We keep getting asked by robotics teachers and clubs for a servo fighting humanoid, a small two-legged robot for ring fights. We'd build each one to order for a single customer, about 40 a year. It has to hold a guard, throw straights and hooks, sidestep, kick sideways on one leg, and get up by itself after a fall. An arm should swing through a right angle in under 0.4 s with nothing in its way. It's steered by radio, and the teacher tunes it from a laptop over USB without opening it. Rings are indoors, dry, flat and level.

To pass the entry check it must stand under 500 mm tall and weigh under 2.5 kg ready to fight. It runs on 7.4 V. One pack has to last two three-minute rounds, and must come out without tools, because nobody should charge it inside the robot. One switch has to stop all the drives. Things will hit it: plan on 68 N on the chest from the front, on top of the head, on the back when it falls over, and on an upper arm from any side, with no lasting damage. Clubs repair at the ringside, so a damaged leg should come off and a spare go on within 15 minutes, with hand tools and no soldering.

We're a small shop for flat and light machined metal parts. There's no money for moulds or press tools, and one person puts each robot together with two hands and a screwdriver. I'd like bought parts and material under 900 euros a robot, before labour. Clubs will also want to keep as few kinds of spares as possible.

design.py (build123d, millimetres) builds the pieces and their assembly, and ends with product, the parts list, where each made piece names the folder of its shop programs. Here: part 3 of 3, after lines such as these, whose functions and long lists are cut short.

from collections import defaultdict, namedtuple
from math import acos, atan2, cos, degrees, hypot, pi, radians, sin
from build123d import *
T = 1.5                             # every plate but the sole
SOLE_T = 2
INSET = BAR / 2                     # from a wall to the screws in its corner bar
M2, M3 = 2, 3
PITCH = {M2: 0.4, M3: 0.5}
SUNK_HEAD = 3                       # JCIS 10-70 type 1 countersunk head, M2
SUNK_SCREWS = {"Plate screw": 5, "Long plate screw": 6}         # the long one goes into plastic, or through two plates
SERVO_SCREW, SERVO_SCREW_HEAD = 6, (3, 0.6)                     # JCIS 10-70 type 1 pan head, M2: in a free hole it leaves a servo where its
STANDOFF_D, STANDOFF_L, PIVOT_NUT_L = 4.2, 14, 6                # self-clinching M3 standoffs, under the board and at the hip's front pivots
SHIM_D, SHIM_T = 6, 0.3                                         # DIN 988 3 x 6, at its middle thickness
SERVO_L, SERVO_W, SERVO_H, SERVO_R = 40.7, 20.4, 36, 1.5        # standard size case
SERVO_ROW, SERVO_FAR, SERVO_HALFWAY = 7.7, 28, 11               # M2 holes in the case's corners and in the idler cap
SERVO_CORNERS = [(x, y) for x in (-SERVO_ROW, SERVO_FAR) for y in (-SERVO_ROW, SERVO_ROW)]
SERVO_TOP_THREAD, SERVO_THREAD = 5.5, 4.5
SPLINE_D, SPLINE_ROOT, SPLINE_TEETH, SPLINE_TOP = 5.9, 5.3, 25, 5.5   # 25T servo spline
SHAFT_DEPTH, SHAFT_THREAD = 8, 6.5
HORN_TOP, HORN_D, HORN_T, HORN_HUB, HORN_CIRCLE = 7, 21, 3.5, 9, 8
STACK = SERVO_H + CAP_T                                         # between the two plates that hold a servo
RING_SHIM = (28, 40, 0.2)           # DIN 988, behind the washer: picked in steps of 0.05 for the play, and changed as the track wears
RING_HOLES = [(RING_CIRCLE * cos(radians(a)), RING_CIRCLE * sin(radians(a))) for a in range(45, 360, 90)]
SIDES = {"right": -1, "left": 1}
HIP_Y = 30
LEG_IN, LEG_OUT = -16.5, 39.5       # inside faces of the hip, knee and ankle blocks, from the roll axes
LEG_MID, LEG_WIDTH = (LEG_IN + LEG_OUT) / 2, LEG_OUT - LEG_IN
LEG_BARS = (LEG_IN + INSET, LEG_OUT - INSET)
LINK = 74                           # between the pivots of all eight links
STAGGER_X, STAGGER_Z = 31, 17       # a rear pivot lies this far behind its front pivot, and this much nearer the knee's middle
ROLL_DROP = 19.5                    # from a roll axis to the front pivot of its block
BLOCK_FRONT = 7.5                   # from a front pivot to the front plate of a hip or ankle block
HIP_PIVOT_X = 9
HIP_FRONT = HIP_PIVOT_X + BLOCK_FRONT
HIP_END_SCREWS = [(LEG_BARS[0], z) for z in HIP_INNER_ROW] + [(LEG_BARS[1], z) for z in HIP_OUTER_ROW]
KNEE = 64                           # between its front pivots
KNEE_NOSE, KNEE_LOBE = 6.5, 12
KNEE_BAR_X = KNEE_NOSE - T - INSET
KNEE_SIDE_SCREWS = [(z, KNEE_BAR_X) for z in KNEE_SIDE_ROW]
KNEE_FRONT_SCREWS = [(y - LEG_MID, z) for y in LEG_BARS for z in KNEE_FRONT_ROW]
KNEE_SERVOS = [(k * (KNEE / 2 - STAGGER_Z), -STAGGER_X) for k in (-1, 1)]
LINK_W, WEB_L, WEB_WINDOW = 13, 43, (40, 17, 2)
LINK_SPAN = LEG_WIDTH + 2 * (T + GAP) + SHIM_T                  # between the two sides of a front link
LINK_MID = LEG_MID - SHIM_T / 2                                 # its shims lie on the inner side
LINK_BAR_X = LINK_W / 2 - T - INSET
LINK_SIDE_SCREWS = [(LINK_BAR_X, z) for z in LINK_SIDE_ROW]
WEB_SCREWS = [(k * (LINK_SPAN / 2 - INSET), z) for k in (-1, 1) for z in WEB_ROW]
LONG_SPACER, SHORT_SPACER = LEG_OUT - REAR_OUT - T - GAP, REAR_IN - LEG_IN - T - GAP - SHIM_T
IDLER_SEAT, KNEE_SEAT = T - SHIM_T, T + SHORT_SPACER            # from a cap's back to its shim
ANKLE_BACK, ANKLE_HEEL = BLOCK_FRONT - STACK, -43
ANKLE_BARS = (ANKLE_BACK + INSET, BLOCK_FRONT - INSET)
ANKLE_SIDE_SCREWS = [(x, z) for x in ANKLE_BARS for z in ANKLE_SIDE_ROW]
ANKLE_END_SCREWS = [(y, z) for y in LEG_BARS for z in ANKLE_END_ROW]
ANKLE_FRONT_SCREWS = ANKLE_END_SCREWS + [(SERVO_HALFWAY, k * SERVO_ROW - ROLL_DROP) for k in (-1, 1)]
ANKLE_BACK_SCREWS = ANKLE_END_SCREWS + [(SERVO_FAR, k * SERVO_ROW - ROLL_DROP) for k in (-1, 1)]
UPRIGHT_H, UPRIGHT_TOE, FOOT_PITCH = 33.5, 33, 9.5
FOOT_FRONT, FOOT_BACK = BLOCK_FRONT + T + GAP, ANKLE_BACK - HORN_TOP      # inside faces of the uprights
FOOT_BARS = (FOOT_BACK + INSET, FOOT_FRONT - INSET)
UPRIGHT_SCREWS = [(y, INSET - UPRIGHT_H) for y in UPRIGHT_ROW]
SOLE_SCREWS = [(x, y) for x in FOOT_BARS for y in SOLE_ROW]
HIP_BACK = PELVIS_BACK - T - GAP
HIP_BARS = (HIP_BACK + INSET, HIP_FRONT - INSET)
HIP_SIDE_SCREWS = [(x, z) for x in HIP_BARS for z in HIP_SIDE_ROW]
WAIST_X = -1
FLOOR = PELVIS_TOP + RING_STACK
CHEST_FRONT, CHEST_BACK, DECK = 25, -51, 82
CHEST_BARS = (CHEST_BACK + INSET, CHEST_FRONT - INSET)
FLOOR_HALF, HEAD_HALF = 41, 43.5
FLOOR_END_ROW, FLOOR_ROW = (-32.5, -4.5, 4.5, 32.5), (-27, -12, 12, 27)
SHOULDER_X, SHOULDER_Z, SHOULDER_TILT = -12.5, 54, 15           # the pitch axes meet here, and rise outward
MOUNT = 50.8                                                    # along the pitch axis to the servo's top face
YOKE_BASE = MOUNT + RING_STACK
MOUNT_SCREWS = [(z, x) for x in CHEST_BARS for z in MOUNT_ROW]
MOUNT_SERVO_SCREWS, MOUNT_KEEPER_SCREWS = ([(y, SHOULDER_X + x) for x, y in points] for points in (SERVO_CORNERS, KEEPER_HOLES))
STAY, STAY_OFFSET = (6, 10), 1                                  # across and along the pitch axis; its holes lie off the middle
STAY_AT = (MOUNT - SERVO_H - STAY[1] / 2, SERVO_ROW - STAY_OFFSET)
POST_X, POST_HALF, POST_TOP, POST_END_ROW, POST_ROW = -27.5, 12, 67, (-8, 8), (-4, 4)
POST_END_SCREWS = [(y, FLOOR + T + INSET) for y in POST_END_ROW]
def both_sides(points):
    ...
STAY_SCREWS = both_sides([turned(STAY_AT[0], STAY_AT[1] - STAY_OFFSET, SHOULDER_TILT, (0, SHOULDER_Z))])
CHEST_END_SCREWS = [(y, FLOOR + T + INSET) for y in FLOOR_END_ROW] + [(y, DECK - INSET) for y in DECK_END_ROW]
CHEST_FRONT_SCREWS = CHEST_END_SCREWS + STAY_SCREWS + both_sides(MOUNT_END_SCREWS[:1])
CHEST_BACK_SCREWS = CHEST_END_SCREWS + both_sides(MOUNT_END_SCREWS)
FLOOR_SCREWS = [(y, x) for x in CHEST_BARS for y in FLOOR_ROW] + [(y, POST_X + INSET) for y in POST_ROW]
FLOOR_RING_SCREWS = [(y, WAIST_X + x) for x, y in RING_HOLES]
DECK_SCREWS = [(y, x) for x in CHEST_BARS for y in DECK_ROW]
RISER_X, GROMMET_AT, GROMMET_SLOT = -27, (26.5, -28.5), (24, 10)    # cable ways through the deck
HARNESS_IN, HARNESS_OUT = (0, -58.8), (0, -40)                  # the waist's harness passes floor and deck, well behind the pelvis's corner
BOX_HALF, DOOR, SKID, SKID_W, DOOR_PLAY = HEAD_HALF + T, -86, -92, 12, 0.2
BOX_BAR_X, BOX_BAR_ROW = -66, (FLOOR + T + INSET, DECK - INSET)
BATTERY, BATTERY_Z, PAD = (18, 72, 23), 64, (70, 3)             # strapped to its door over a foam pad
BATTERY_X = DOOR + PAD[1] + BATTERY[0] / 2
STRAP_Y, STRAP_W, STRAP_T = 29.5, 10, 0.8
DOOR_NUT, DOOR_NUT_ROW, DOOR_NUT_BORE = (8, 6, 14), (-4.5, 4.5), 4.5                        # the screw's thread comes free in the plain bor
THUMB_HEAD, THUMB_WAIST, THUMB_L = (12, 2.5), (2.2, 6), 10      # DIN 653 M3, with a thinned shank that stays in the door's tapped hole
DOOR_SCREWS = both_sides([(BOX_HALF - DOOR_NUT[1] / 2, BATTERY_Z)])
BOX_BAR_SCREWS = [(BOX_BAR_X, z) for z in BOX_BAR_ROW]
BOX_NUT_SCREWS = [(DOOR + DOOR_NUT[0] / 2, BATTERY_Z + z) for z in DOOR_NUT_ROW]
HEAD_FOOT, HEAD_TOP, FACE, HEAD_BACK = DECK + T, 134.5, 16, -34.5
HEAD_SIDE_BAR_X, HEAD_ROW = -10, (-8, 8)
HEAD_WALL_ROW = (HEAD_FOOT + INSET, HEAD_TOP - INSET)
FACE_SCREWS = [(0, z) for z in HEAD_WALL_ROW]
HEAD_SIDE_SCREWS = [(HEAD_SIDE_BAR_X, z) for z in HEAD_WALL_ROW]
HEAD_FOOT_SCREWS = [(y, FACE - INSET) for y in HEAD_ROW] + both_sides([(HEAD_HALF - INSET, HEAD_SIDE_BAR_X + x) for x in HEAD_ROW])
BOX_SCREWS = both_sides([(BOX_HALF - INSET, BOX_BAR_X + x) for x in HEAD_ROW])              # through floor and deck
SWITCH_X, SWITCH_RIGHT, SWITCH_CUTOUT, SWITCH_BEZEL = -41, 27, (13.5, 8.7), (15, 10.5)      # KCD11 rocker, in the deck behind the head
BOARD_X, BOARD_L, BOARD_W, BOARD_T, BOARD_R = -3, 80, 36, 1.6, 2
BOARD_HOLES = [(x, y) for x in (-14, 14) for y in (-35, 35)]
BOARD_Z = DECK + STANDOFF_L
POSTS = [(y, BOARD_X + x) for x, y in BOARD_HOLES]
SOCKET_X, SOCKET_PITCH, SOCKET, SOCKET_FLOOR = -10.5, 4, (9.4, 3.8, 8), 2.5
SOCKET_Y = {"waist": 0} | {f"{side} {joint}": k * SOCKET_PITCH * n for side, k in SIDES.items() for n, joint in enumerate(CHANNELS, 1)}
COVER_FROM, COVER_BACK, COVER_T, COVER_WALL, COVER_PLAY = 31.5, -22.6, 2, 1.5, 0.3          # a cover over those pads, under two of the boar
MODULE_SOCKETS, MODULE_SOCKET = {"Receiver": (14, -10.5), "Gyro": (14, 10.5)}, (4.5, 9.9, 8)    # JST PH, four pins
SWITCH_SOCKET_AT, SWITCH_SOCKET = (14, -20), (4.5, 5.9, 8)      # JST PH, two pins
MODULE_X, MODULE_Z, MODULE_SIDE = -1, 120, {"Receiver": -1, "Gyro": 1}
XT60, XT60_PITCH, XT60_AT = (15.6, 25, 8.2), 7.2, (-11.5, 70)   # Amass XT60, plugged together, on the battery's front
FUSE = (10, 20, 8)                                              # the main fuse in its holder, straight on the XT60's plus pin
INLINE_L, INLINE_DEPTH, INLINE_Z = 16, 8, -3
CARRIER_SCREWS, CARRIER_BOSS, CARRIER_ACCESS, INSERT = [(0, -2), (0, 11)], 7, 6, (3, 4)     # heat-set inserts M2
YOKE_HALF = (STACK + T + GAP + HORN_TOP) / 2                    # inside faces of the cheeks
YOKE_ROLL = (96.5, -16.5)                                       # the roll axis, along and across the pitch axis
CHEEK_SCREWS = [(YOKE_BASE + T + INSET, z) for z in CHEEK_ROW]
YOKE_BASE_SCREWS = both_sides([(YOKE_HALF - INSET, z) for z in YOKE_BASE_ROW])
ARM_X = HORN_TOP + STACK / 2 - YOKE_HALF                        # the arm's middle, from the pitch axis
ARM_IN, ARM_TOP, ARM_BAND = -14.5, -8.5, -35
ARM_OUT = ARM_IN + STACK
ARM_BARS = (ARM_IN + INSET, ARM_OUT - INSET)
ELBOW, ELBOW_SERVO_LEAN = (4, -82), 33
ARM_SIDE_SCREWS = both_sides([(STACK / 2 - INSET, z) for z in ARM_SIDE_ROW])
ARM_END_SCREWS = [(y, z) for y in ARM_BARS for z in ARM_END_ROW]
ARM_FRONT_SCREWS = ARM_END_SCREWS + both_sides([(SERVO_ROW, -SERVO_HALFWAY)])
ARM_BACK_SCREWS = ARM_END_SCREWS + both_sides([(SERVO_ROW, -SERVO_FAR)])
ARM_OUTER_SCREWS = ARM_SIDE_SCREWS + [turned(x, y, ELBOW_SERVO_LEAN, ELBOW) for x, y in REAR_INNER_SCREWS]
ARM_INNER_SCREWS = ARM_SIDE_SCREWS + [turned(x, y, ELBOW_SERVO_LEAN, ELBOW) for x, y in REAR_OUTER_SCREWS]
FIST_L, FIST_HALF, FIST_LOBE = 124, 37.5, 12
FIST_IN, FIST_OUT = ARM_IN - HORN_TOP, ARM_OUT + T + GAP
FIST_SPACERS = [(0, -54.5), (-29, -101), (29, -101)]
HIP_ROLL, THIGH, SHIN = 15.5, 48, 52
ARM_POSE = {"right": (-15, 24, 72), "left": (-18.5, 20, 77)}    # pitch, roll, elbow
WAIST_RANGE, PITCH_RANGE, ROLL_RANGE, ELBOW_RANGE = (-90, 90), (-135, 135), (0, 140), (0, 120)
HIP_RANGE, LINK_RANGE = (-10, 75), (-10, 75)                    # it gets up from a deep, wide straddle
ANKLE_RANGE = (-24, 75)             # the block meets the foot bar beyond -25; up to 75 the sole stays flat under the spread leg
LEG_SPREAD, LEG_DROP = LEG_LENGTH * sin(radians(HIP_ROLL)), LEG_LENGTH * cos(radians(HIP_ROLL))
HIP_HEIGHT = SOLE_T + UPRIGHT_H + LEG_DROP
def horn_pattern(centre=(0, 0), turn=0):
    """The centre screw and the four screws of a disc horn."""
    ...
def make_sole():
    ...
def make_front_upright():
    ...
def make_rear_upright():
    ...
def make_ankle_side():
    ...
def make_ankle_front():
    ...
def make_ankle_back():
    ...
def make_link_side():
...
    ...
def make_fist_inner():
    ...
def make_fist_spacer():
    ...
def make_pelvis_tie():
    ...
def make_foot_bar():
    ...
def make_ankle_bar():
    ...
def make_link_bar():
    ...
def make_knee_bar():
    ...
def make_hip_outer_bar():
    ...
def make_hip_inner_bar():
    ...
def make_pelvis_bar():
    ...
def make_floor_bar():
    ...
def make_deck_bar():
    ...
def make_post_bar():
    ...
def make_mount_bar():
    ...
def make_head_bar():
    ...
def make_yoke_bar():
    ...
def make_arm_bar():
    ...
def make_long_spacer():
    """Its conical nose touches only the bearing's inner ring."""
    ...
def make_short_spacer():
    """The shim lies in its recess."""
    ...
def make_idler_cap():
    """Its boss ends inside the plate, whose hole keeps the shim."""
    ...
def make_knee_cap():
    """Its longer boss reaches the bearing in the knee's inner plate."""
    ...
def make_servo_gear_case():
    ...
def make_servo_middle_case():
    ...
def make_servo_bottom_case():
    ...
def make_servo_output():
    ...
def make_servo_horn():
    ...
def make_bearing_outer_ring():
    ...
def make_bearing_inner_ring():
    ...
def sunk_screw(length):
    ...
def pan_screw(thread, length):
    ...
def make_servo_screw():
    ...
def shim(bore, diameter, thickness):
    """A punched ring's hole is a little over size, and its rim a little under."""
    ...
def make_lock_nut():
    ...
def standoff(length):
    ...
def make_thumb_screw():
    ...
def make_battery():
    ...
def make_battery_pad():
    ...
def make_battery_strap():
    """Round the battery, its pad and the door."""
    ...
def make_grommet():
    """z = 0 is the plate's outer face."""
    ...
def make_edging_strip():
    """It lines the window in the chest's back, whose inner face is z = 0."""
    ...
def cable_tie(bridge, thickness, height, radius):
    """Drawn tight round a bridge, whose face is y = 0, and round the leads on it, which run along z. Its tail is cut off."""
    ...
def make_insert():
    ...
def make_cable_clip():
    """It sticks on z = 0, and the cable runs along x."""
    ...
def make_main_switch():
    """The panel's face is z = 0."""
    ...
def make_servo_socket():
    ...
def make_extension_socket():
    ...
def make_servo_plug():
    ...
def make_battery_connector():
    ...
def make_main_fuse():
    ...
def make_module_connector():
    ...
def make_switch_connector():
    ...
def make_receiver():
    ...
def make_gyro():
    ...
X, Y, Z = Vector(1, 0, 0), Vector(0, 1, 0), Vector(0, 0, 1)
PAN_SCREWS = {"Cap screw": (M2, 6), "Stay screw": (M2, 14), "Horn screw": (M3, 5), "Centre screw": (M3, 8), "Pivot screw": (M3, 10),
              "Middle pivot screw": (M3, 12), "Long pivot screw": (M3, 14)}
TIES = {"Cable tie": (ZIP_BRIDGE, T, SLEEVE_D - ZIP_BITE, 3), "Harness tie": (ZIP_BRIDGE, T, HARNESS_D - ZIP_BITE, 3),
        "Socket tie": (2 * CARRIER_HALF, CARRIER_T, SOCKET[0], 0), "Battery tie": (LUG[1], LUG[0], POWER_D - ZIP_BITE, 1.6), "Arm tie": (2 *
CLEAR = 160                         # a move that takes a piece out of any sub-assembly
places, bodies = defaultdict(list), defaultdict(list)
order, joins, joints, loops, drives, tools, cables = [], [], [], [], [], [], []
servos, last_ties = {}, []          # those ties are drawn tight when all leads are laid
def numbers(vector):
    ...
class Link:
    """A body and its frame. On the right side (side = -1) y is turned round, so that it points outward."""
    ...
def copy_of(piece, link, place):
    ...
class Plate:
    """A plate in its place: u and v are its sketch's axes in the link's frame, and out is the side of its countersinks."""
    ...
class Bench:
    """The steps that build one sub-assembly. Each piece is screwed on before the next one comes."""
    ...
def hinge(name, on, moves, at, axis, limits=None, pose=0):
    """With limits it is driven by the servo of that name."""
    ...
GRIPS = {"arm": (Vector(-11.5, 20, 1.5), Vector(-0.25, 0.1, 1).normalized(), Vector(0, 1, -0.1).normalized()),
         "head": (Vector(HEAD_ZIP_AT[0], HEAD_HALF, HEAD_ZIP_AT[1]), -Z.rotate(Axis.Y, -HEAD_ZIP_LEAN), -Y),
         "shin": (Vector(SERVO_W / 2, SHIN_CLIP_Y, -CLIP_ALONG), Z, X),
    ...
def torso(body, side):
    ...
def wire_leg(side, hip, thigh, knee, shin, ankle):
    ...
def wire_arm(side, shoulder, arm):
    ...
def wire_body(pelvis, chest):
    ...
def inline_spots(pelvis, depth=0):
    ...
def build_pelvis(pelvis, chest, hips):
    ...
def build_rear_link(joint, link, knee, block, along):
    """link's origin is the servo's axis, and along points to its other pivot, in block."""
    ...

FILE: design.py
def fit_front_link(leg, link, along, pivots):
    """link's origin is its middle, and along points away from the knee. pivots: the knee's, then the other one: (block, x, z, the way of its nuts)."""
    bench, bearings = Bench(link.body), [((0, k * LINK / 2), pivot[0]) for k, pivot in zip((-1, 1), pivots)]
    side = lambda out: Plate("Link side", link, Y * LINK_MID + out * (LINK_SPAN / 2), X, along, out)
    web = bench.plate(Plate("Link web", link, (LINK_W / 2 - T, LINK_MID, 0), Y, Z, X))
    bench.bars("Link bar", web, WEB_SCREWS, [(LINK_BAR_X, LINK_MID + k * (LINK_SPAN / 2 - INSET), 0) for k in (-1, 1)], Z, X)
    bench.plate(side(Y), LINK_SIDE_SCREWS, bearings)
    leg.take(bench, link.way(Y))
    for block, x, z, way in pivots:
        leg.front_pivot(block, x, z, Y, way)
        leg.fit("Pivot shim", block, [block.place((x, LEG_IN - T, z), -Y, Z)])      # held by a dab of grease until its screw is in
    leg.plate(side(-Y), LINK_SIDE_SCREWS, bearings)
    for block, x, z, way in pivots:
        leg.front_pivot(block, x, z, -Y, way)


def spacer_side(piece, block, out, pivot, nut=None):
    """A side of a hip or ankle block with its pressed-in spacer and nut, and on the inner side the spacer's shim."""
    y, spacer = (LEG_OUT, "Long spacer") if out == Y else (LEG_IN, "Short spacer")
    side = Plate(piece, block, Y * y, X, Z, out)
    bench, seat = Bench(side.copy + " with its spacer"), side.on(pivot, below=True)
    bench.plate(side)
    joins.append([*bench.fit(spacer, block, [seat]), side.copy, "press"])
    if nut:
        joins.append([*bench.fit("Pivot nut", block, [side.on(nut) * Rot(180, 0, 0)], side.out), side.copy, "press"])
    if out != Y:
        bench.fit("Pivot shim", block, [seat * Pos(0, 0, SHORT_SPACER)])
    return bench, side

def fit_hip(leg, hip, nut_way):
    """Its back stays off until the leg hangs on the pelvis."""
    bench, front_pivot, rear_pivot = Bench(hip.body), (HIP_PIVOT_X, -ROLL_DROP), (HIP_PIVOT_X - STAGGER_X, -ROLL_DROP - STAGGER_Z)
    front = bench.plate(Plate("Hip front", hip, X * HIP_FRONT, Y, Z, X))
    for piece, y in zip(("Hip inner bar", "Hip outer bar"), LEG_BARS):
        bench.bars(piece, front, HIP_END_SCREWS, [(HIP_BARS[1], y, 0)], Z, X)
    for onto, piece, y, out in ((bench, "Hip outer bar", LEG_BARS[1], Y), (leg, "Hip inner bar", LEG_BARS[0], -Y)):
        wall, side = spacer_side("Hip side", hip, out, rear_pivot, front_pivot)
        wall.bars(piece, side, HIP_SIDE_SCREWS, [(HIP_BARS[0], y, 0)], Z, X)
        onto.take(wall, side.out)
        onto.screw(side, [point for point in HIP_SIDE_SCREWS if point[0] == HIP_BARS[1]])
        if onto is bench:
            leg.take(bench, side.out)
        leg.rear_pivot(hip, *rear_pivot, out, nut_way)


def fit_ankle(leg, joint, ankle, foot):
    bench, rear_pivot = Bench(ankle.body), (-STAGGER_X, STAGGER_Z)
    back = bench.plate(Plate("Ankle back", ankle, X * ANKLE_BACK, Y, Z, -X))
    bench.bars("Ankle bar", back, ANKLE_END_SCREWS, [(ANKLE_BARS[0], y, 0) for y in LEG_BARS], Z, X)
    bench.servo(joint, ankle, foot, (ANKLE_BACK, 0, -ROLL_DROP), -X, Y, turn=Z)
    bench.servo_screws(back, ANKLE_BACK_SCREWS[-2:])
    wall = Bench(ankle.body + " front")
    front = wall.plate(Plate("Ankle front", ankle, X * BLOCK_FRONT, Y, Z, X))
    wall.bars("Ankle bar", front, ANKLE_END_SCREWS, [(ANKLE_BARS[1], y, 0) for y in LEG_BARS], Z, X)
    bench.take(wall, X)
    bench.screw(front, ANKLE_FRONT_SCREWS[-2:])
    bench.horn(joint)
    for onto, out in ((bench, Y), (leg, -Y)):
        wall, side = spacer_side("Ankle side", ankle, out, rear_pivot)
        onto.take(wall, side.out)
        onto.screw(side, ANKLE_SIDE_SCREWS)
        if onto is bench:
            leg.take(bench, side.out)
        leg.rear_pivot(ankle, *rear_pivot, out, -X)


def fit_foot(leg, joint, foot, ankle):
    bench = Bench(foot.body)
    sole = bench.plate(Plate("Sole", foot, Z * -UPRIGHT_H, X, Y, -Z, SOLE_T))
    bench.bars("Foot bar", sole, SOLE_SCREWS, [(x, 0, INSET - UPRIGHT_H) for x in FOOT_BARS], Y, X)
    bench.plate(Plate("Rear upright", foot, X * FOOT_BACK, Y, Z, -X), UPRIGHT_SCREWS)
    leg.take(bench, -X)
    leg.horn_screws(joint)
    leg.idler_shim(joint)
    leg.plate(Plate("Front upright", foot, X * FOOT_FRONT, Y, Z, X), UPRIGHT_SCREWS, [((0, 0), ankle)])
    leg.idler_screw(joint)


def build_leg(side, pelvis, hip):
    """Each pair of links is a parallelogram: the rear one carries the servo, whose horn is screwed to the knee."""
    reach = lambda angle: Vector(LINK * sin(radians(angle)), 0, -LINK * cos(radians(angle)))
    hip_pivot, stagger = Vector(HIP_PIVOT_X, 0, -ROLL_DROP), Vector(-STAGGER_X, 0, STAGGER_Z)
    upper, lower = Z * (KNEE / 2), Z * (-KNEE / 2)
    hip_rear, upper_rear, lower_rear = (hip_pivot + Vector(-STAGGER_X, 0, -STAGGER_Z), upper + Vector(-STAGGER_X, 0, -STAGGER_Z), lower + stagger)
    knee = hip.then(f"{side} knee", hip_pivot + reach(THIGH) - upper)
    thigh = knee.then(f"{side} thigh", upper_rear, pitch=THIGH)
    thigh_link = hip.then(f"{side} thigh link", hip_pivot + reach(THIGH) / 2, pitch=THIGH)
    shin = knee.then(f"{side} shin", lower_rear, pitch=-SHIN)
    shin_link = knee.then(f"{side} shin link", lower + reach(-SHIN) / 2, pitch=-SHIN)
    ankle = knee.then(f"{side} ankle", lower + reach(-SHIN))
    foot = ankle.then(f"{side} foot", Z * -ROLL_DROP, roll=-HIP_ROLL)

    bench = Bench(f"{side} leg")
    front = bench.plate(Plate("Knee front", knee, (KNEE_NOSE - T, LEG_MID, 0), Y, Z, X))
    bench.bars("Knee bar", front, KNEE_FRONT_SCREWS, [(KNEE_BAR_X, y, 0) for y in LEG_BARS], Z, X)
    bench.plate(Plate("Knee outer", knee, Y * LEG_OUT, Z, X, Y), KNEE_SIDE_SCREWS)
    for link, block, along in ((thigh, hip, Z), (shin, ankle, -Z)):
        bench.take(build_rear_link(link.body, link, knee, block, along), link.way(-Y))
        bench.horn_screws(link.body)
        bench.idler_shim(link.body, KNEE_SEAT)
    bench.plate(Plate("Knee inner", knee, Y * LEG_IN, Z, X, -Y), KNEE_SIDE_SCREWS, list(zip(KNEE_SERVOS, (shin, thigh))))
    for link in (thigh, shin):
        bench.idler_screw(link.body, KNEE_SEAT)
    fit_hip(bench, hip, thigh.way(-X))
    fit_ankle(bench, f"{side} ankle roll", ankle, foot)
    fit_front_link(bench, thigh_link, Z, [(knee, 0, upper.Z, X), (hip, hip_pivot.X, hip_pivot.Z, None)])
    fit_front_link(bench, shin_link, -Z, [(knee, 0, lower.Z, X), (ankle, 0, 0, -X)])
    fit_foot(bench, f"{side} ankle roll", foot, ankle)

    across = hip.way(Y) * hip.side
    hinge(f"{side} hip roll", pelvis, hip, hip.at(X * HIP_FRONT), X * hip.side, HIP_RANGE, HIP_ROLL)
    hinge(f"{side} hip rear pivot", hip, thigh, hip.at(hip_rear + Y * LEG_MID), -across)
    hinge(f"{side} thigh", thigh, knee, knee.at(upper_rear + Y * LEG_MID), across, LINK_RANGE, THIGH)
    hinge(f"{side} hip front pivot", hip, thigh_link, hip.at(hip_pivot + Y * LEG_MID), -across)
    hinge(f"{side} shin", knee, shin, knee.at(lower_rear + Y * LEG_MID), across, LINK_RANGE, SHIN)
    hinge(f"{side} ankle rear pivot", shin, ankle, ankle.at(stagger + Y * LEG_MID), -across)
    hinge(f"{side} knee front pivot", knee, shin_link, knee.at(lower + Y * LEG_MID), across)
    hinge(f"{side} ankle roll", ankle, foot, foot.at(X * ANKLE_BACK), X * -hip.side, ANKLE_RANGE, HIP_ROLL)
    loops.append({"between": [thigh_link.body, knee.body], "at": numbers(knee.at(upper + Y * LEG_MID)), "axis": numbers(across)})
    loops.append({"between": [shin_link.body, ankle.body], "at": numbers(ankle.at(Y * LEG_MID)), "axis": numbers(across)})
    wire_leg(side, hip, thigh, knee, shin, ankle)
    return bench


def on_board(chest, x, y, z=0):
    return chest.place((BOARD_X + x, y, BOARD_Z + BOARD_T + z), Z, X)


def build_controller(chest):
    bench = Bench("controller")
    board, = bench.fit("Controller board", chest, [on_board(chest, 0, 0, -BOARD_T)])
    for piece, spots in (("Servo socket", [(SOCKET_X, y) for y in SOCKET_Y.values()]), ("Module connector", MODULE_SOCKETS.values()), ("Switch connector", [SWITCH_SOCKET_AT])):
        for spot in spots:
            joins.append([*bench.fit(piece, chest, [on_board(chest, *spot)]), board, "solder"])
    return bench


def build_head(chest):
    bench = Bench("head")
    deck = bench.plate(Plate("Chest deck", chest, Z * DECK, Y, X, Z))
    for post in bench.fit("Standoff", chest, [chest.place((x, y, DECK), Z, X) for y, x in POSTS], -Z):
        joins.append([post, deck.copy, "press"])
    bench.grommets(deck, [*both_sides([GROMMET_AT]), HARNESS_OUT])
    joins.append([*bench.fit("Main switch", chest, [chest.place((SWITCH_X, -SWITCH_RIGHT, HEAD_FOOT), Z, Y)]), deck.copy, "snap"])
    foot, top = HEAD_WALL_ROW
    bench.bars("Head bar", deck, HEAD_FOOT_SCREWS, [(FACE - INSET, 0, foot)], Y, X, below=True)
    bench.bars("Head bar", deck, HEAD_FOOT_SCREWS, [(HEAD_SIDE_BAR_X, k * (HEAD_HALF - INSET), foot) for k in (-1, 1)], X, Y, below=True)
    bench.take(build_controller(chest), Z)
    cover, = bench.fit("Solder cover", chest, [on_board(chest, 0, 0, -BOARD_T)], Y)
    bench.fit("Horn screw", chest, [on_board(chest, x, y) for x, y in BOARD_HOLES if y < 0])
    bench.fit("Centre screw", chest, [on_board(chest, x, y, COVER_T) for x, y in BOARD_HOLES if y > 0])
    bench.tie("Battery tie", chest, GRIPS["battery"], -Y, cover)
    face = bench.plate(Plate("Face", chest, X * FACE, Y, Z, X), FACE_SCREWS[:1])
    bench.bars("Head bar", face, FACE_SCREWS, [(FACE - INSET, 0, top)], Y, X)
    for module, k in MODULE_SIDE.items():
        wall = Bench(f"head side with {module.lower()}")
        side = wall.plate(Plate("Head side", chest, Y * k * HEAD_HALF, X, Z, Y * k))
        wall.bars("Head bar", side, HEAD_SIDE_SCREWS, [(HEAD_SIDE_BAR_X, k * (HEAD_HALF - INSET), top)], X, Y)
        last_ties.append(("Cable tie", torso("chest", k), GRIPS["head"], X, side.copy))
        joins.append([*wall.fit(module, chest, [side.on((MODULE_X, MODULE_Z), below=True) * Rot(0, 0, 90)]), side.copy, "glue"])      # double-sided foam tape
        bench.take(wall, side.out)
        bench.screw(side, HEAD_SIDE_SCREWS[:1])
    return bench, deck


def close_head(robot, chest):
    """The leads are tied and plugged in while the head is open; nothing hangs on its top."""
    for tie in last_ties:
        robot.tie(*tie)
    robot.plugs(chest, "Servo socket", [on_board(chest, SOCKET_X, y, SOCKET_FLOOR) for y in SOCKET_Y.values()])
    robot.plate(Plate("Head top", chest, Z * HEAD_TOP, Y, X, Z), HEAD_FOOT_SCREWS)


def fit_battery(robot, chest):
    """Two captive thumb screws free the door. The pack comes out on it, and is unplugged in the open; the fuse stays on the board's lead."""
    bench = Bench("battery")
    door = bench.plate(Plate("Battery door", chest, X * DOOR, -Y, Z, -X))
    joins.append([*bench.fit("Battery pad", chest, [chest.place((DOOR, 0, BATTERY_Z), X, Y)]), door.copy, "glue"])
    battery, = bench.fit("Battery", chest, [chest.place((BATTERY_X, 0, BATTERY_Z), Z, X)], X)
    for k in (-1, 1):
        strap = copy_of("Battery strap", chest, chest.place((BATTERY_X - (PAD[1] + T) / 2, k * STRAP_Y, BATTERY_Z), Z, X))
        bench.steps.append({"put": [strap], "in_place": "wound"})
        joins.extend([[strap, battery, "tie"], [strap, door.copy, "tie"]])      # it closes by its hooks and loops
    spot = chest.place((BATTERY_X + BATTERY[0] / 2, *XT60_AT), X, Z)
    pair, = bench.fit("Battery connector", chest, [spot])
    joins.append([pair, battery, "glue"])       # the pack's own half is taped to it
    joins.append([*bench.fit("Main fuse", chest, [spot * Pos(XT60_PITCH / 2, -(XT60[1] + FUSE[1]) / 2, XT60[2] / 2)], Y), pair, "solder"])
    robot.take(bench, -X)
    robot.screw(door, DOOR_SCREWS, "Thumb screw")


def build_shoulder_drive(side, shoulder, yoke):
    bench = Bench(f"{side} shoulder drive")
    mount = bench.plate(Plate("Shoulder mount", shoulder, (-SHOULDER_X, MOUNT, 0), Z, X, Y))
    bench.bars("Mount bar", mount, MOUNT_SCREWS, [(x - SHOULDER_X, MOUNT - INSET, 0) for x in CHEST_BARS], Z, X)
    bench.slewing_ring("Shoulder ring", mount, MOUNT_KEEPER_SCREWS, (0, SHOULDER_X), yoke, X)
    bench.servo(f"{side} shoulder pitch", shoulder, yoke, Y * MOUNT, Y, X, cap=None, turn=X)
    bench.screw(mount, MOUNT_SERVO_SCREWS, "Servo screw")
    bench.fit("Shoulder stay", shoulder, [shoulder.place((CHEST_FRONT - SHOULDER_X, *STAY_AT), -X, Z)], shoulder.way(-Y))
    bench.fit("Stay screw", shoulder, [shoulder.place((x, STAY_AT[0] - STAY[1] / 2, SERVO_ROW), -Y, X) for x in (-SERVO_ROW, SERVO_FAR)])
    bench.horn(f"{side} shoulder pitch")
    bench.thrust_washer(f"{side} shoulder pitch")
    return bench


def build_box_side(hand):
    bench, wall = Bench(f"{hand} box side"), torso("chest", SIDES[hand])
    side = bench.plate(Plate("Box side", wall, Y * BOX_HALF, X, Z, Y))
    bench.bars("Head bar", side, BOX_BAR_SCREWS, [(x, BOX_HALF - INSET, z) for x, z in BOX_BAR_SCREWS], X, Y)
    depth, width, height = DOOR_NUT
    bench.fit("Door nut", wall, [wall.place((DOOR + depth / 2, BOX_HALF - width / 2, BATTERY_Z - height / 2), Z, X)], -side.out)
    bench.screw(side, BOX_NUT_SCREWS)
    return bench


def build_chest(bench, chest, shoulders, yokes):
    base, walls = Bench("chest frame"), []
    floor = base.plate(Plate("Chest floor", chest, Z * FLOOR, Y, X, Z))
    base.grommets(floor, [HARNESS_IN])
    base.bars("Post bar", floor, FLOOR_SCREWS, [(POST_X + INSET, 0, FLOOR + T + INSET)], Y, X, below=True)
    post = base.plate(Plate("Stay post", chest, X * POST_X, Y, Z, -X), POST_END_SCREWS)
    for piece, x, out, bar in zip(("Chest back", "Chest front"), (CHEST_BACK, CHEST_FRONT), (-X, X), CHEST_BARS):
        wall = Bench(piece.lower())
        walls.append(wall.plate(Plate(piece, chest, X * x, Y, Z, out)))
        for name, z in zip(("Floor bar", "Deck bar"), BOX_BAR_ROW):
            wall.bars(name, walls[-1], CHEST_END_SCREWS, [(bar, 0, z)], Y, X)
        if out == -X:
            wall.fit("Edging strip", chest, [walls[-1].place])
            last_ties.extend(("Harness tie", torso("chest", side), GRIPS["chest"], Y, walls[-1].copy) for side in SIDES.values())
        base.take(wall, Z)
        base.screw(floor, [(y, bar) for y in FLOOR_ROW], below=True)
    bench.take(base, Z)
    bench.screw(floor, FLOOR_RING_SCREWS, "Long plate screw")
    bench.horn_screws("waist", centre=False)        # last, so that the horn finds the middle of the shaft
    for side, shoulder in shoulders.items():
        bench.take(build_shoulder_drive(side, shoulder, yokes[side]), shoulder.way(Y))
        for plate, points in zip((*walls, post), (CHEST_BACK_SCREWS, CHEST_FRONT_SCREWS, STAY_SCREWS)):       # the post's through the window in the back
            bench.screw(plate, [point for point in points if point[0] * shoulder.side > 0 and point not in CHEST_END_SCREWS])
    head, deck = build_head(chest)
    bench.take(head, Z)
    bench.screw(deck, DECK_SCREWS)
    for side, k in SIDES.items():
        bench.take(build_box_side(side), Y * k)
        points = [point for point in BOX_SCREWS if point[0] * k > 0]
        bench.screw(deck, points)
        bench.screw(floor, points, below=True)


def build_yoke(yoke):
    bench = Bench(yoke.body)
    base = bench.plate(Plate("Yoke base", yoke, Y * (YOKE_BASE + T), X, Z, -Y))
    bench.bars("Yoke bar", base, YOKE_BASE_SCREWS, [(k * (YOKE_HALF - INSET), YOKE_BASE + T + INSET, 0) for k in (-1, 1)], Z, X)
    bench.plate(Plate("Rear cheek", yoke, X * -YOKE_HALF, Y, Z, -X), CHEEK_SCREWS)
    return bench, base


def build_arm(side, yoke, arm, fist):
    bench, half = Bench(f"{side} arm"), STACK / 2
    back = bench.plate(Plate("Arm back", arm, X * -half, Y, Z, -X))
    bench.bars("Arm bar", back, ARM_END_SCREWS, [(INSET - half, y, 0) for y in ARM_BARS], Z, X)
    bench.servo(f"{side} shoulder roll", arm, yoke, X * -half, -X, -Z, turn=Y)
    bench.servo_screws(back, ARM_BACK_SCREWS[-2:])
    wall = Bench(f"{side} arm front")
    front = wall.plate(Plate("Arm front", arm, X * half, Y, Z, X))
    wall.bars("Arm bar", front, ARM_END_SCREWS, [(half - INSET, y, 0) for y in ARM_BARS], Z, X)
    bench.take(wall, front.out)
    bench.screw(front, ARM_FRONT_SCREWS[-2:])
    inner = bench.plate(Plate("Arm inner", arm, Y * ARM_IN, X, Z, -Y), ARM_SIDE_SCREWS)
    bench.servo(f"{side} elbow", arm, fist, (ELBOW[0], ARM_IN, ELBOW[1]), -Y, Z.rotate(Axis.Y, -ELBOW_SERVO_LEAN), turn=X)
    bench.servo_screws(inner, ARM_INNER_SCREWS[-2:])
    bench.plate(Plate("Arm outer", arm, Y * ARM_OUT, X, Z, Y), ARM_OUTER_SCREWS)
    bench.horn(f"{side} shoulder roll")
    bench.horn(f"{side} elbow")
    palm = bench.plate(Plate("Fist inner", fist, Y * FIST_IN, X, Z, -Y))
    bench.horn_screws(f"{side} elbow")
    for x, z in FIST_SPACERS:
        bench.fit("Fist spacer", fist, [fist.place((x, FIST_IN, z), Y, X)])
        bench.screw(palm, [(x, z)], "Centre screw")
    bench.idler_shim(f"{side} elbow")
    guard = bench.plate(Plate("Fist outer", fist, Y * FIST_OUT, X, Z, Y), bearings=[((0, 0), arm)])
    bench.screw(guard, FIST_SPACERS, "Centre screw")
    bench.idler_screw(f"{side} elbow")
    bench.tie("Arm tie", arm, GRIPS["arm"], -X)
    tools.append({"on": guard.copy, "at": numbers(fist.at((0, FIST_OUT, -FIST_L))), "payload_kg": 0})
    return bench


def build_robot():
    middle = Pos(0, 0, HIP_HEIGHT)
    pelvis, chest = Link("pelvis", middle), Link("chest", middle)
    hips = {s: Link("pelvis", middle, k).then(f"{s} hip", Y * HIP_Y, roll=HIP_ROLL) for s, k in SIDES.items()}
    shoulders = {s: Link("chest", middle, k).then("chest", (SHOULDER_X, 0, SHOULDER_Z), roll=SHOULDER_TILT) for s, k in SIDES.items()}
    yokes = {s: shoulders[s].then(f"{s} yoke", pitch=ARM_POSE[s][0]) for s in SIDES}
    robot = Bench()
    robot.take(build_pelvis(pelvis, chest, hips), Z)
    for side, hip in hips.items():
        robot.take(build_leg(side, pelvis, hip), X)
        robot.horn_screws(f"{side} hip roll")
        robot.idler_shim(f"{side} hip roll")
        robot.plate(Plate("Hip back", hip, X * HIP_BACK, Y, Z, -X), HIP_END_SCREWS, [((0, 0), pelvis)], way=[-X, hip.way(Y) * CLEAR])       # under the socket carrier
        robot.idler_screw(f"{side} hip roll")
    robot.plugs(pelvis, "Extension socket", inline_spots(pelvis, INLINE_L - INLINE_DEPTH))
    build_chest(robot, chest, shoulders, yokes)
    hinge("waist", pelvis, chest, pelvis.at((WAIST_X, 0, FLOOR)), Z, WAIST_RANGE)
    for side, yoke in yokes.items():
        pitch, roll, elbow = ARM_POSE[side]
        arm = yoke.then(f"{side} upper arm", (ARM_X, *YOKE_ROLL), roll=roll - SHOULDER_TILT)
        fist = arm.then(f"{side} fist", (ELBOW[0], 0, ELBOW[1]), pitch=elbow)
        fork, base = build_yoke(yoke)
        robot.take(fork, yoke.way(Y))
        robot.screw(base, RING_HOLES, "Long plate screw", below=True)
        robot.horn_screws(f"{side} shoulder pitch", centre=False)
        robot.take(build_arm(side, yoke, arm, fist), [yoke.way(X) * 3, yoke.way(Y) * CLEAR])
        robot.horn_screws(f"{side} shoulder roll")
        robot.idler_shim(f"{side} shoulder roll")
        robot.plate(Plate("Front cheek", yoke, X * YOKE_HALF, Y, Z, X), CHEEK_SCREWS, [(YOKE_ROLL, arm)])
        robot.idler_screw(f"{side} shoulder roll")
        hinge(f"{side} shoulder pitch", chest, yoke, yoke.at(Y * YOKE_BASE), yoke.way(Y) * -yoke.side, PITCH_RANGE, pitch)
        hinge(f"{side} shoulder roll", yoke, arm, arm.frame.position, arm.way(X) * yoke.side, ROLL_RANGE, roll)
        hinge(f"{side} elbow", arm, fist, fist.frame.position, fist.way(Y) * -yoke.side, ELBOW_RANGE, elbow)
        wire_arm(side, shoulders[side], arm)
    wire_body(pelvis, chest)
    close_head(robot, chest)
    fit_battery(robot, chest)
    order.extend(robot.steps)


def copies(piece, shape):
    return [place * shape for place in places[piece]]


def thread(size, start, end, male=False):
    return {"male": male, "d": size, "pitch": PITCH[size], "from": list(start), "to": list(end)}


def piece_list():
    servo = "digital robot servo 7.4 V, 2.45 N m, 270 degrees, metal gears, 25T spline, case 40.7 x 20.4 x 38 with M2 corner threads, 450 mm lead"
    bearing = "flanged ball bearing MF83ZZ 3 x 8 x 3 with extended inner ring"
    bought = {
        "Servo gear case": {"bought": servo, "finish": "black plastic", "grams": 21, "threads": [thread(M2, (x, y, 0), (x, y, -SERVO_TOP_THREAD)) for x, y in SERVO_CORNERS]},
        "Servo middle case": {"bought": servo, "finish": "#e8740c paint", "material": "aluminium", "grams": 32},
        "Servo bottom case": {"bought": servo, "finish": "black plastic", "grams": 5,
                              "threads": [thread(M2, (x, y, -SERVO_H), (x, y, SERVO_THREAD - SERVO_H)) for x, y in SERVO_CORNERS]},
        "Servo output": {"bought": servo, "finish": "steel", "material": "steel", "grams": 2, "threads": [thread(M3, (0, 0, SPLINE_TOP), (0, 0, SPLINE_TOP - SHAFT_THREAD))]},
        "Servo horn": {"bought": "aluminium disc horn 25T, 21 mm, 4 x M3", "finish": "black paint", "material": "aluminium", "grams": 3,
                       "threads": [thread(M3, (x, y, HORN_TOP), (x, y, HORN_TOP - HORN_T)) for x, y in horn_pattern()[1:]]},
        "Bearing outer ring": {"bought": bearing, "finish": "steel", "material": "steel", "grams": 0.6},
        "Bearing inner ring": {"bought": bearing, "finish": "steel", "material": "steel", "grams": 0.2},
        # Screws in tapped metal go in with medium thread locker
        **{name: {"bought": f"countersunk precision screw M2x{length} JCIS 10-70, cross recess", "finish": "blackened steel", "material": "steel", "grams": round(0.025 * length, 3),
                  "threads": [thread(M2, (0, 0, (M2 - SUNK_HEAD) / 2), (0, 0, -length), male=True)]} for name, length in SUNK_SCREWS.items()},
        **{name: {"bought": f"ISO7045 M{size}x{length}"} for name, (size, length) in PAN_SCREWS.items()},
        "Servo screw": {"bought": f"pan head precision screw M2x{SERVO_SCREW} JCIS 10-70, cross recess", "finish": "blackened steel", "material": "steel", "grams": 0.16,
                        "threads": [thread(M2, (0, 0, 0), (0, 0, -SERVO_SCREW), male=True)]},
        "Lock nut": {"bought": "ISO10511 M3"},
        "Pivot shim": {"bought": "shim washer DIN 988 3 x 6 x 0.3, picked from 0.1 to 0.5", "finish": "steel", "material": "steel", "grams": 0.05},
        "Ring shim": {"bought": "shim washer DIN 988 28 x 40 x 0.2, picked from 0.1 to 0.35", "finish": "steel", "material": "steel", "grams": 1},
        "Standoff": {"bought": f"STANDOFF M3x{STANDOFF_L}"},
        "Pivot nut": {"bought": f"STANDOFF M3x{PIVOT_NUT_L}"},
        "Thumb screw": {"bought": f"captive knurled thumb screw M3x{THUMB_L}, flat head as DIN 653, with a nylon locking patch", "finish": "steel", "material": "steel", "grams": 2.4,
                        "threads": [thread(M3, (0, 0, -THUMB_WAIST[1]), (0, 0, -THUMB_L), male=True)]},
        # A bare model pack, which is taken out and charged on a balancing charger; drawn without its balance lead
        "Battery": {"bought": "lithium polymer battery pack 2S 7.4 V 1000 mAh 45C, narrow form 72 x 23 x 18", "finish": "dark grey plastic", "grams": 62},
        "Battery pad": {"bought": "self-adhesive foam pad 70 x 23 x 3", "finish": "black foam", "material": "foam", "grams": 0.45},
        "Battery strap": {"bought": "hook-and-loop strap 10 mm", "finish": "black fabric", "material": "fabric", "grams": 1},
        "Grommet": {"bought": "oval rubber grommet for a 24 x 10 slot in 1.5 mm sheet", "finish": "black rubber", "material": "rubber", "grams": 0.4},
        "Edging strip": {"bought": "rubber U edging for 1.5 mm sheet, cut to length", "finish": "black rubber", "material": "rubber", "grams": 1.2},
        **dict.fromkeys(TIES, {"bought": "nylon cable tie 2.5 mm", "finish": "black plastic", "material": "PA6", "grams": 0.15}),
        "Insert": {"bought": f"INSERT M2x{INSERT[1]}"},
        "Cable clip": {"bought": "self-adhesive cable clip for 4 to 6 mm", "finish": "black plastic", "material": "PA6", "grams": 0.3},
        "Main fuse": {"bought": "low-profile mini blade fuse 30 A 32 V in an insulated in-line holder", "finish": "black plastic", "material": "PA6", "grams": 3},
        "Main switch": {"bought": "rocker switch KCD11, 3 A, snap-in 15 x 10.5", "finish": "black plastic", "material": "PA6", "grams": 2},
        # Connectors are drawn without their contacts, and the last three each as one piece with its plug
        "Servo socket": {"bought": "keyed servo header, 3 pins at 2.54 mm, 3 A", "finish": "black plastic", "material": "PA6", "grams": 0.3},
        "Servo plug": {"bought": "keyed servo plug, 3 pins at 2.54 mm, 3 A", "finish": "black plastic", "material": "PA6", "grams": 0.4},
        "Extension socket": {"bought": "keyed in-line socket of an extension lead, 22 AWG, 3 pins at 2.54 mm, 3 A", "finish": "black plastic", "material": "PA6", "grams": 0.5},
        "Battery connector": {"bought": "XT60 cable connector with its plug, 30 A, 60 A peak", "finish": "yellow plastic", "material": "PA6", "grams": 7},
        "Switch connector": {"bought": "JST PH header with its plug, 2 pins", "finish": "white plastic", "material": "PA6", "grams": 0.2},
        "Module connector": {"bought": "JST PH header with its plug, 4 pins", "finish": "white plastic", "material": "PA6", "grams": 0.4},
        "Receiver": {"bought": "2.4 GHz radio receiver module 3.3 V, serial output", "finish": "black plastic", "grams": 4},
        "Gyro": {"bought": "gyro and accelerometer module MPU-6050, 3.3 V", "finish": "blue plastic", "grams": 2},
    }
    others = {"Fist spacer": ("PA6", "#e6e4cf plastic"), "Door nut": ("brass C360", "brass"), "Controller board": ("FR4", "green plastic"),
              **dict.fromkeys(("Waist ring", "Shoulder ring", "Thrust washer"), ("acetal (POM)", "light grey plastic")),
              **dict.fromkeys(("Socket carrier", "Solder cover"), ("PA12", "black plastic")),
              **dict.fromkeys(("Idler cap", "Knee cap"), ("aluminium 6061-T6", "black anodised aluminium"))}
    made = {}
    for name in places:
        if name not in bought:
            material, finish = others.get(name, ("aluminium 6061-T6", "aluminium"))
            made[name] = {"folder": name.lower().replace(" ", "_"), "material": material, "finish": finish}
    return made | bought


def legs(rise=0, sway=0, out=0, lift=0):
    """The body rises and sways to the left; the right foot goes so far out and up from its place. The soles stay level."""
    moves, half = {}, (SHIN - THIGH) / 2
    for side, k in SIDES.items():
        spread, drop = LEG_SPREAD - k * sway + out * (k < 0), LEG_DROP + rise - lift * (k < 0)
        bend = degrees(acos((hypot(spread, drop) - 2 * ROLL_DROP - KNEE) / (2 * LINK * cos(radians(half))))) - half - THIGH
        roll = degrees(atan2(spread, drop)) - HIP_ROLL
        moves |= {f"{side} {joint}": round(angle, 2) for joint, angle in (("hip roll", roll), ("ankle roll", roll), ("thigh", bend), ("shin", bend))}
    return moves


GUARD = {"waist": 0} | {f"{side} {joint}": angle for side in SIDES for joint, angle in (("shoulder pitch", 55), ("shoulder roll", 0), ("elbow", 30))}
COUNTERWEIGHT = {"left shoulder pitch": 20, "left shoulder roll": 70, "left elbow": -70,
                 "right shoulder pitch": 105, "right shoulder roll": -22, "right elbow": -60}
# On one leg it stands tall, with its arms towards the foot: so shin, thigh and hip roll hold 1.1 N m at most, of the 1.2 that they are rated for.
RISE, SWAY = 19, 80
KNEE_UP, KICK = legs(34, 86, -30, 45), legs(36, 88, 25, 90)

if __name__ == "__main__":
    build_robot()
    assembly = Compound(children=[
        *copies("Pelvis front", make_pelvis_front()),  # Pelvis front
        *copies("Idler cap", make_idler_cap()),  # Idler cap
        *copies("Pelvis tie", make_pelvis_tie()),  # Pelvis tie
        *copies("Pelvis bar", make_pelvis_bar()),  # Pelvis bar
        *copies("Pelvis top", make_pelvis_top()),  # Pelvis top
        *copies("Pelvis back", make_pelvis_back()),  # Pelvis back
        *copies("Knee front", make_knee_front()),  # Knee front
        *copies("Knee bar", make_knee_bar()),  # Knee bar
        *copies("Knee outer", make_knee_outer()),  # Knee outer
        *copies("Knee inner", make_knee_inner()),  # Knee inner
        *copies("Rear link outer", make_rear_link_outer()),  # Rear link outer
        *copies("Rear link inner", make_rear_link_inner()),  # Rear link inner
        *copies("Short spacer", make_short_spacer()),  # Short spacer
        *copies("Hip inner bar", make_hip_inner_bar()),  # Hip inner bar
        *copies("Hip outer bar", make_hip_outer_bar()),  # Hip outer bar
        *copies("Hip side", make_hip_side()),  # Hip side
        *copies("Hip back", make_hip_back()),  # Hip back
        *copies("Long spacer", make_long_spacer()),  # Long spacer
        *copies("Ankle back", make_ankle_back()),  # Ankle back
        *copies("Ankle bar", make_ankle_bar()),  # Ankle bar
        *copies("Ankle side", make_ankle_side()),  # Ankle side
        *copies("Link web", make_link_web()),  # Link web
        *copies("Link bar", make_link_bar()),  # Link bar
        *copies("Link side", make_link_side()),  # Link side
        *copies("Link side mirrored", make_link_side_mirrored()),  # Link side mirrored
        *copies("Sole", make_sole()),  # Sole
        *copies("Foot bar", make_foot_bar()),  # Foot bar

        *copies("Rear upright", make_rear_upright()),  # Rear upright
        *copies("Hip front", make_hip_front()),  # Hip front
        *copies("Ankle front", make_ankle_front()),  # Ankle front
        *copies("Front upright", make_front_upright()),  # Front upright
        *copies("Chest floor", make_chest_floor()),  # Chest floor
        *copies("Post bar", make_post_bar()),  # Post bar
        *copies("Stay post", make_stay_post()),  # Stay post
        *copies("Floor bar", make_floor_bar()),  # Floor bar
        *copies("Waist ring", make_waist_ring()),  # Waist ring
        *copies("Chest front", make_chest_front()),  # Chest front
        *copies("Chest back", make_chest_back()),  # Chest back
        *copies("Mount bar", make_mount_bar()),  # Mount bar
        *copies("Shoulder stay", make_shoulder_stay()),  # Shoulder stay
        *copies("Shoulder mount", make_shoulder_mount()),  # Shoulder mount
        *copies("Deck bar", make_deck_bar()),  # Deck bar
        *copies("Chest deck", make_chest_deck()),  # Chest deck
        *copies("Head bar", make_head_bar()),  # Head bar
        *copies("Controller board", make_controller_board()),  # Controller board
        *copies("Face", make_face()),  # Face
        *copies("Head side", make_head_side()),  # Head side
        *copies("Yoke base", make_yoke_base()),  # Yoke base
        *copies("Yoke bar", make_yoke_bar()),  # Yoke bar
        *copies("Rear cheek", make_rear_cheek()),  # Rear cheek
        *copies("Arm back", make_arm_back()),  # Arm back
        *copies("Arm bar", make_arm_bar()),  # Arm bar
        *copies("Arm outer", make_arm_outer()),  # Arm outer
        *copies("Fist inner", make_fist_inner()),  # Fist inner
        *copies("Fist spacer", make_fist_spacer()),  # Fist spacer
        *copies("Fist outer", make_fist_outer()),  # Fist outer
        *copies("Front cheek", make_front_cheek()),  # Front cheek
        *copies("Arm front", make_arm_front()),  # Arm front
        *copies("Arm inner", make_arm_inner()),  # Arm inner
        *copies("Head top", make_head_top()),  # Head top
        *copies("Knee cap", make_knee_cap()),  # Knee cap
        *copies("Shoulder ring", make_shoulder_ring()),  # Shoulder ring
        *copies("Ring keeper", make_ring_keeper()),  # Ring keeper
        *copies("Thrust washer", make_thrust_washer()),  # Thrust washer
        *copies("Box side", make_box_side()),  # Box side
        *copies("Door nut", make_door_nut()),  # Door nut
        *copies("Battery door", make_battery_door()),  # Battery door
        *copies("Socket carrier", make_socket_carrier()),  # Socket carrier
        *copies("Solder cover", make_solder_cover()),  # Solder cover
        *copies("Servo gear case", make_servo_gear_case()),  # Servo gear case
        *copies("Servo middle case", make_servo_middle_case()),  # Servo middle case
        *copies("Servo bottom case", make_servo_bottom_case()),  # Servo bottom case
        *copies("Servo output", make_servo_output()),  # Servo output
        *copies("Servo horn", make_servo_horn()),  # Servo horn
        *copies("Bearing outer ring", make_bearing_outer_ring()),  # Bearing outer ring
        *copies("Bearing inner ring", make_bearing_inner_ring()),  # Bearing inner ring
        *copies("Plate screw", sunk_screw(SUNK_SCREWS["Plate screw"])),  # Plate screw
        *copies("Long plate screw", sunk_screw(SUNK_SCREWS["Long plate screw"])),  # Long plate screw
        *copies("Cap screw", pan_screw(*PAN_SCREWS["Cap screw"])),  # Cap screw
        *copies("Stay screw", pan_screw(*PAN_SCREWS["Stay screw"])),  # Stay screw
        *copies("Horn screw", pan_screw(*PAN_SCREWS["Horn screw"])),  # Horn screw
        *copies("Centre screw", pan_screw(*PAN_SCREWS["Centre screw"])),  # Centre screw
        *copies("Pivot screw", pan_screw(*PAN_SCREWS["Pivot screw"])),  # Pivot screw
        *copies("Middle pivot screw", pan_screw(*PAN_SCREWS["Middle pivot screw"])),  # Middle pivot screw
        *copies("Long pivot screw", pan_screw(*PAN_SCREWS["Long pivot screw"])),  # Long pivot screw
        *copies("Servo screw", make_servo_screw()),  # Servo screw
        *copies("Lock nut", make_lock_nut()),  # Lock nut
        *copies("Pivot shim", shim(M3, SHIM_D, SHIM_T)),  # Pivot shim
        *copies("Ring shim", shim(*RING_SHIM)),  # Ring shim
        *copies("Standoff", standoff(STANDOFF_L)),  # Standoff
        *copies("Pivot nut", standoff(PIVOT_NUT_L)),  # Pivot nut
        *copies("Thumb screw", make_thumb_screw()),  # Thumb screw
        *copies("Battery", make_battery()),  # Battery
        *copies("Battery pad", make_battery_pad()),  # Battery pad
        *copies("Battery strap", make_battery_strap()),  # Battery strap
        *copies("Grommet", make_grommet()),  # Grommet
        *copies("Edging strip", make_edging_strip()),  # Edging strip
        *copies("Cable clip", make_cable_clip()),  # Cable clip
        *copies("Cable tie", cable_tie(*TIES["Cable tie"])),  # Cable tie
        *copies("Harness tie", cable_tie(*TIES["Harness tie"])),  # Harness tie
        *copies("Socket tie", cable_tie(*TIES["Socket tie"])),  # Socket tie
        *copies("Battery tie", cable_tie(*TIES["Battery tie"])),  # Battery tie
        *copies("Arm tie", cable_tie(*TIES["Arm tie"])),  # Arm tie
        *copies("Insert", make_insert()),  # Insert
        *copies("Main fuse", make_main_fuse()),  # Main fuse
        *copies("Main switch", make_main_switch()),  # Main switch
        *copies("Servo socket", make_servo_socket()),  # Servo socket
        *copies("Servo plug", make_servo_plug()),  # Servo plug
        *copies("Extension socket", make_extension_socket()),  # Extension socket
        *copies("Switch connector", make_switch_connector()),  # Switch connector
        *copies("Battery connector", make_battery_connector()),  # Battery connector
        *copies("Module connector", make_module_connector()),  # Module connector
        *copies("Receiver", make_receiver()),  # Receiver
        *copies("Gyro", make_gyro()),  # Gyro
    ])

    product = {
        "name": "Anthony 8 Pro fighting humanoid",
        "yearly": 40,
        "pieces": piece_list(),
        "bodies": dict(bodies),
        "joins": joins,
        "joints": joints,
        "loops": loops,
        "drives": drives,
        "tools": tools,
        "balances": True,
        "cables": cables,
        "order": order,
        "show": [
            {"move": GUARD, "seconds": 0.6},
            {"move": {"waist": 45, "right shoulder pitch": 105, "right shoulder roll": -12, "right elbow": -68}, "seconds": 0.5},     # straight right
            {"move": GUARD, "seconds": 0.5},
            {"move": {"waist": 30, "left shoulder roll": 70, "left shoulder pitch": 30, "left elbow": -30}, "seconds": 0.5},
            {"move": {"waist": -60, "left shoulder pitch": 70, "left elbow": 15}, "seconds": 0.5},                                    # left hook
            {"move": GUARD | legs(RISE), "seconds": 0.4},
            {"move": legs(RISE, SWAY * 0.6) | COUNTERWEIGHT, "seconds": 0.5},
            {"move": legs(RISE, SWAY), "seconds": 0.4},
            {"move": KNEE_UP, "seconds": 0.5},
            {"move": KICK, "seconds": 0.4},                                                                                           # side kick
            {"move": KNEE_UP, "seconds": 0.4},
            {"move": legs(RISE, SWAY), "seconds": 0.5},
            {"move": legs(RISE, SWAY * 0.6), "seconds": 0.3},
            {"move": GUARD | legs(RISE), "seconds": 0.5},
            {"move": dict.fromkeys(GUARD, 0) | legs(), "seconds": 0.5},
        ],
        "spec": {"grams": 2060, "volts": 7.4,
                 "loads": [{"on": copy, "newtons": 68, "way": way} for copy, way in (
                     ("Chest front-1", [-1, 0, 0]), ("Head top-1", [0, 0, -1]), ("Chest deck-1", [1, 0, 0]), ("Arm outer-1", [0, 1, 0]))]},
    }
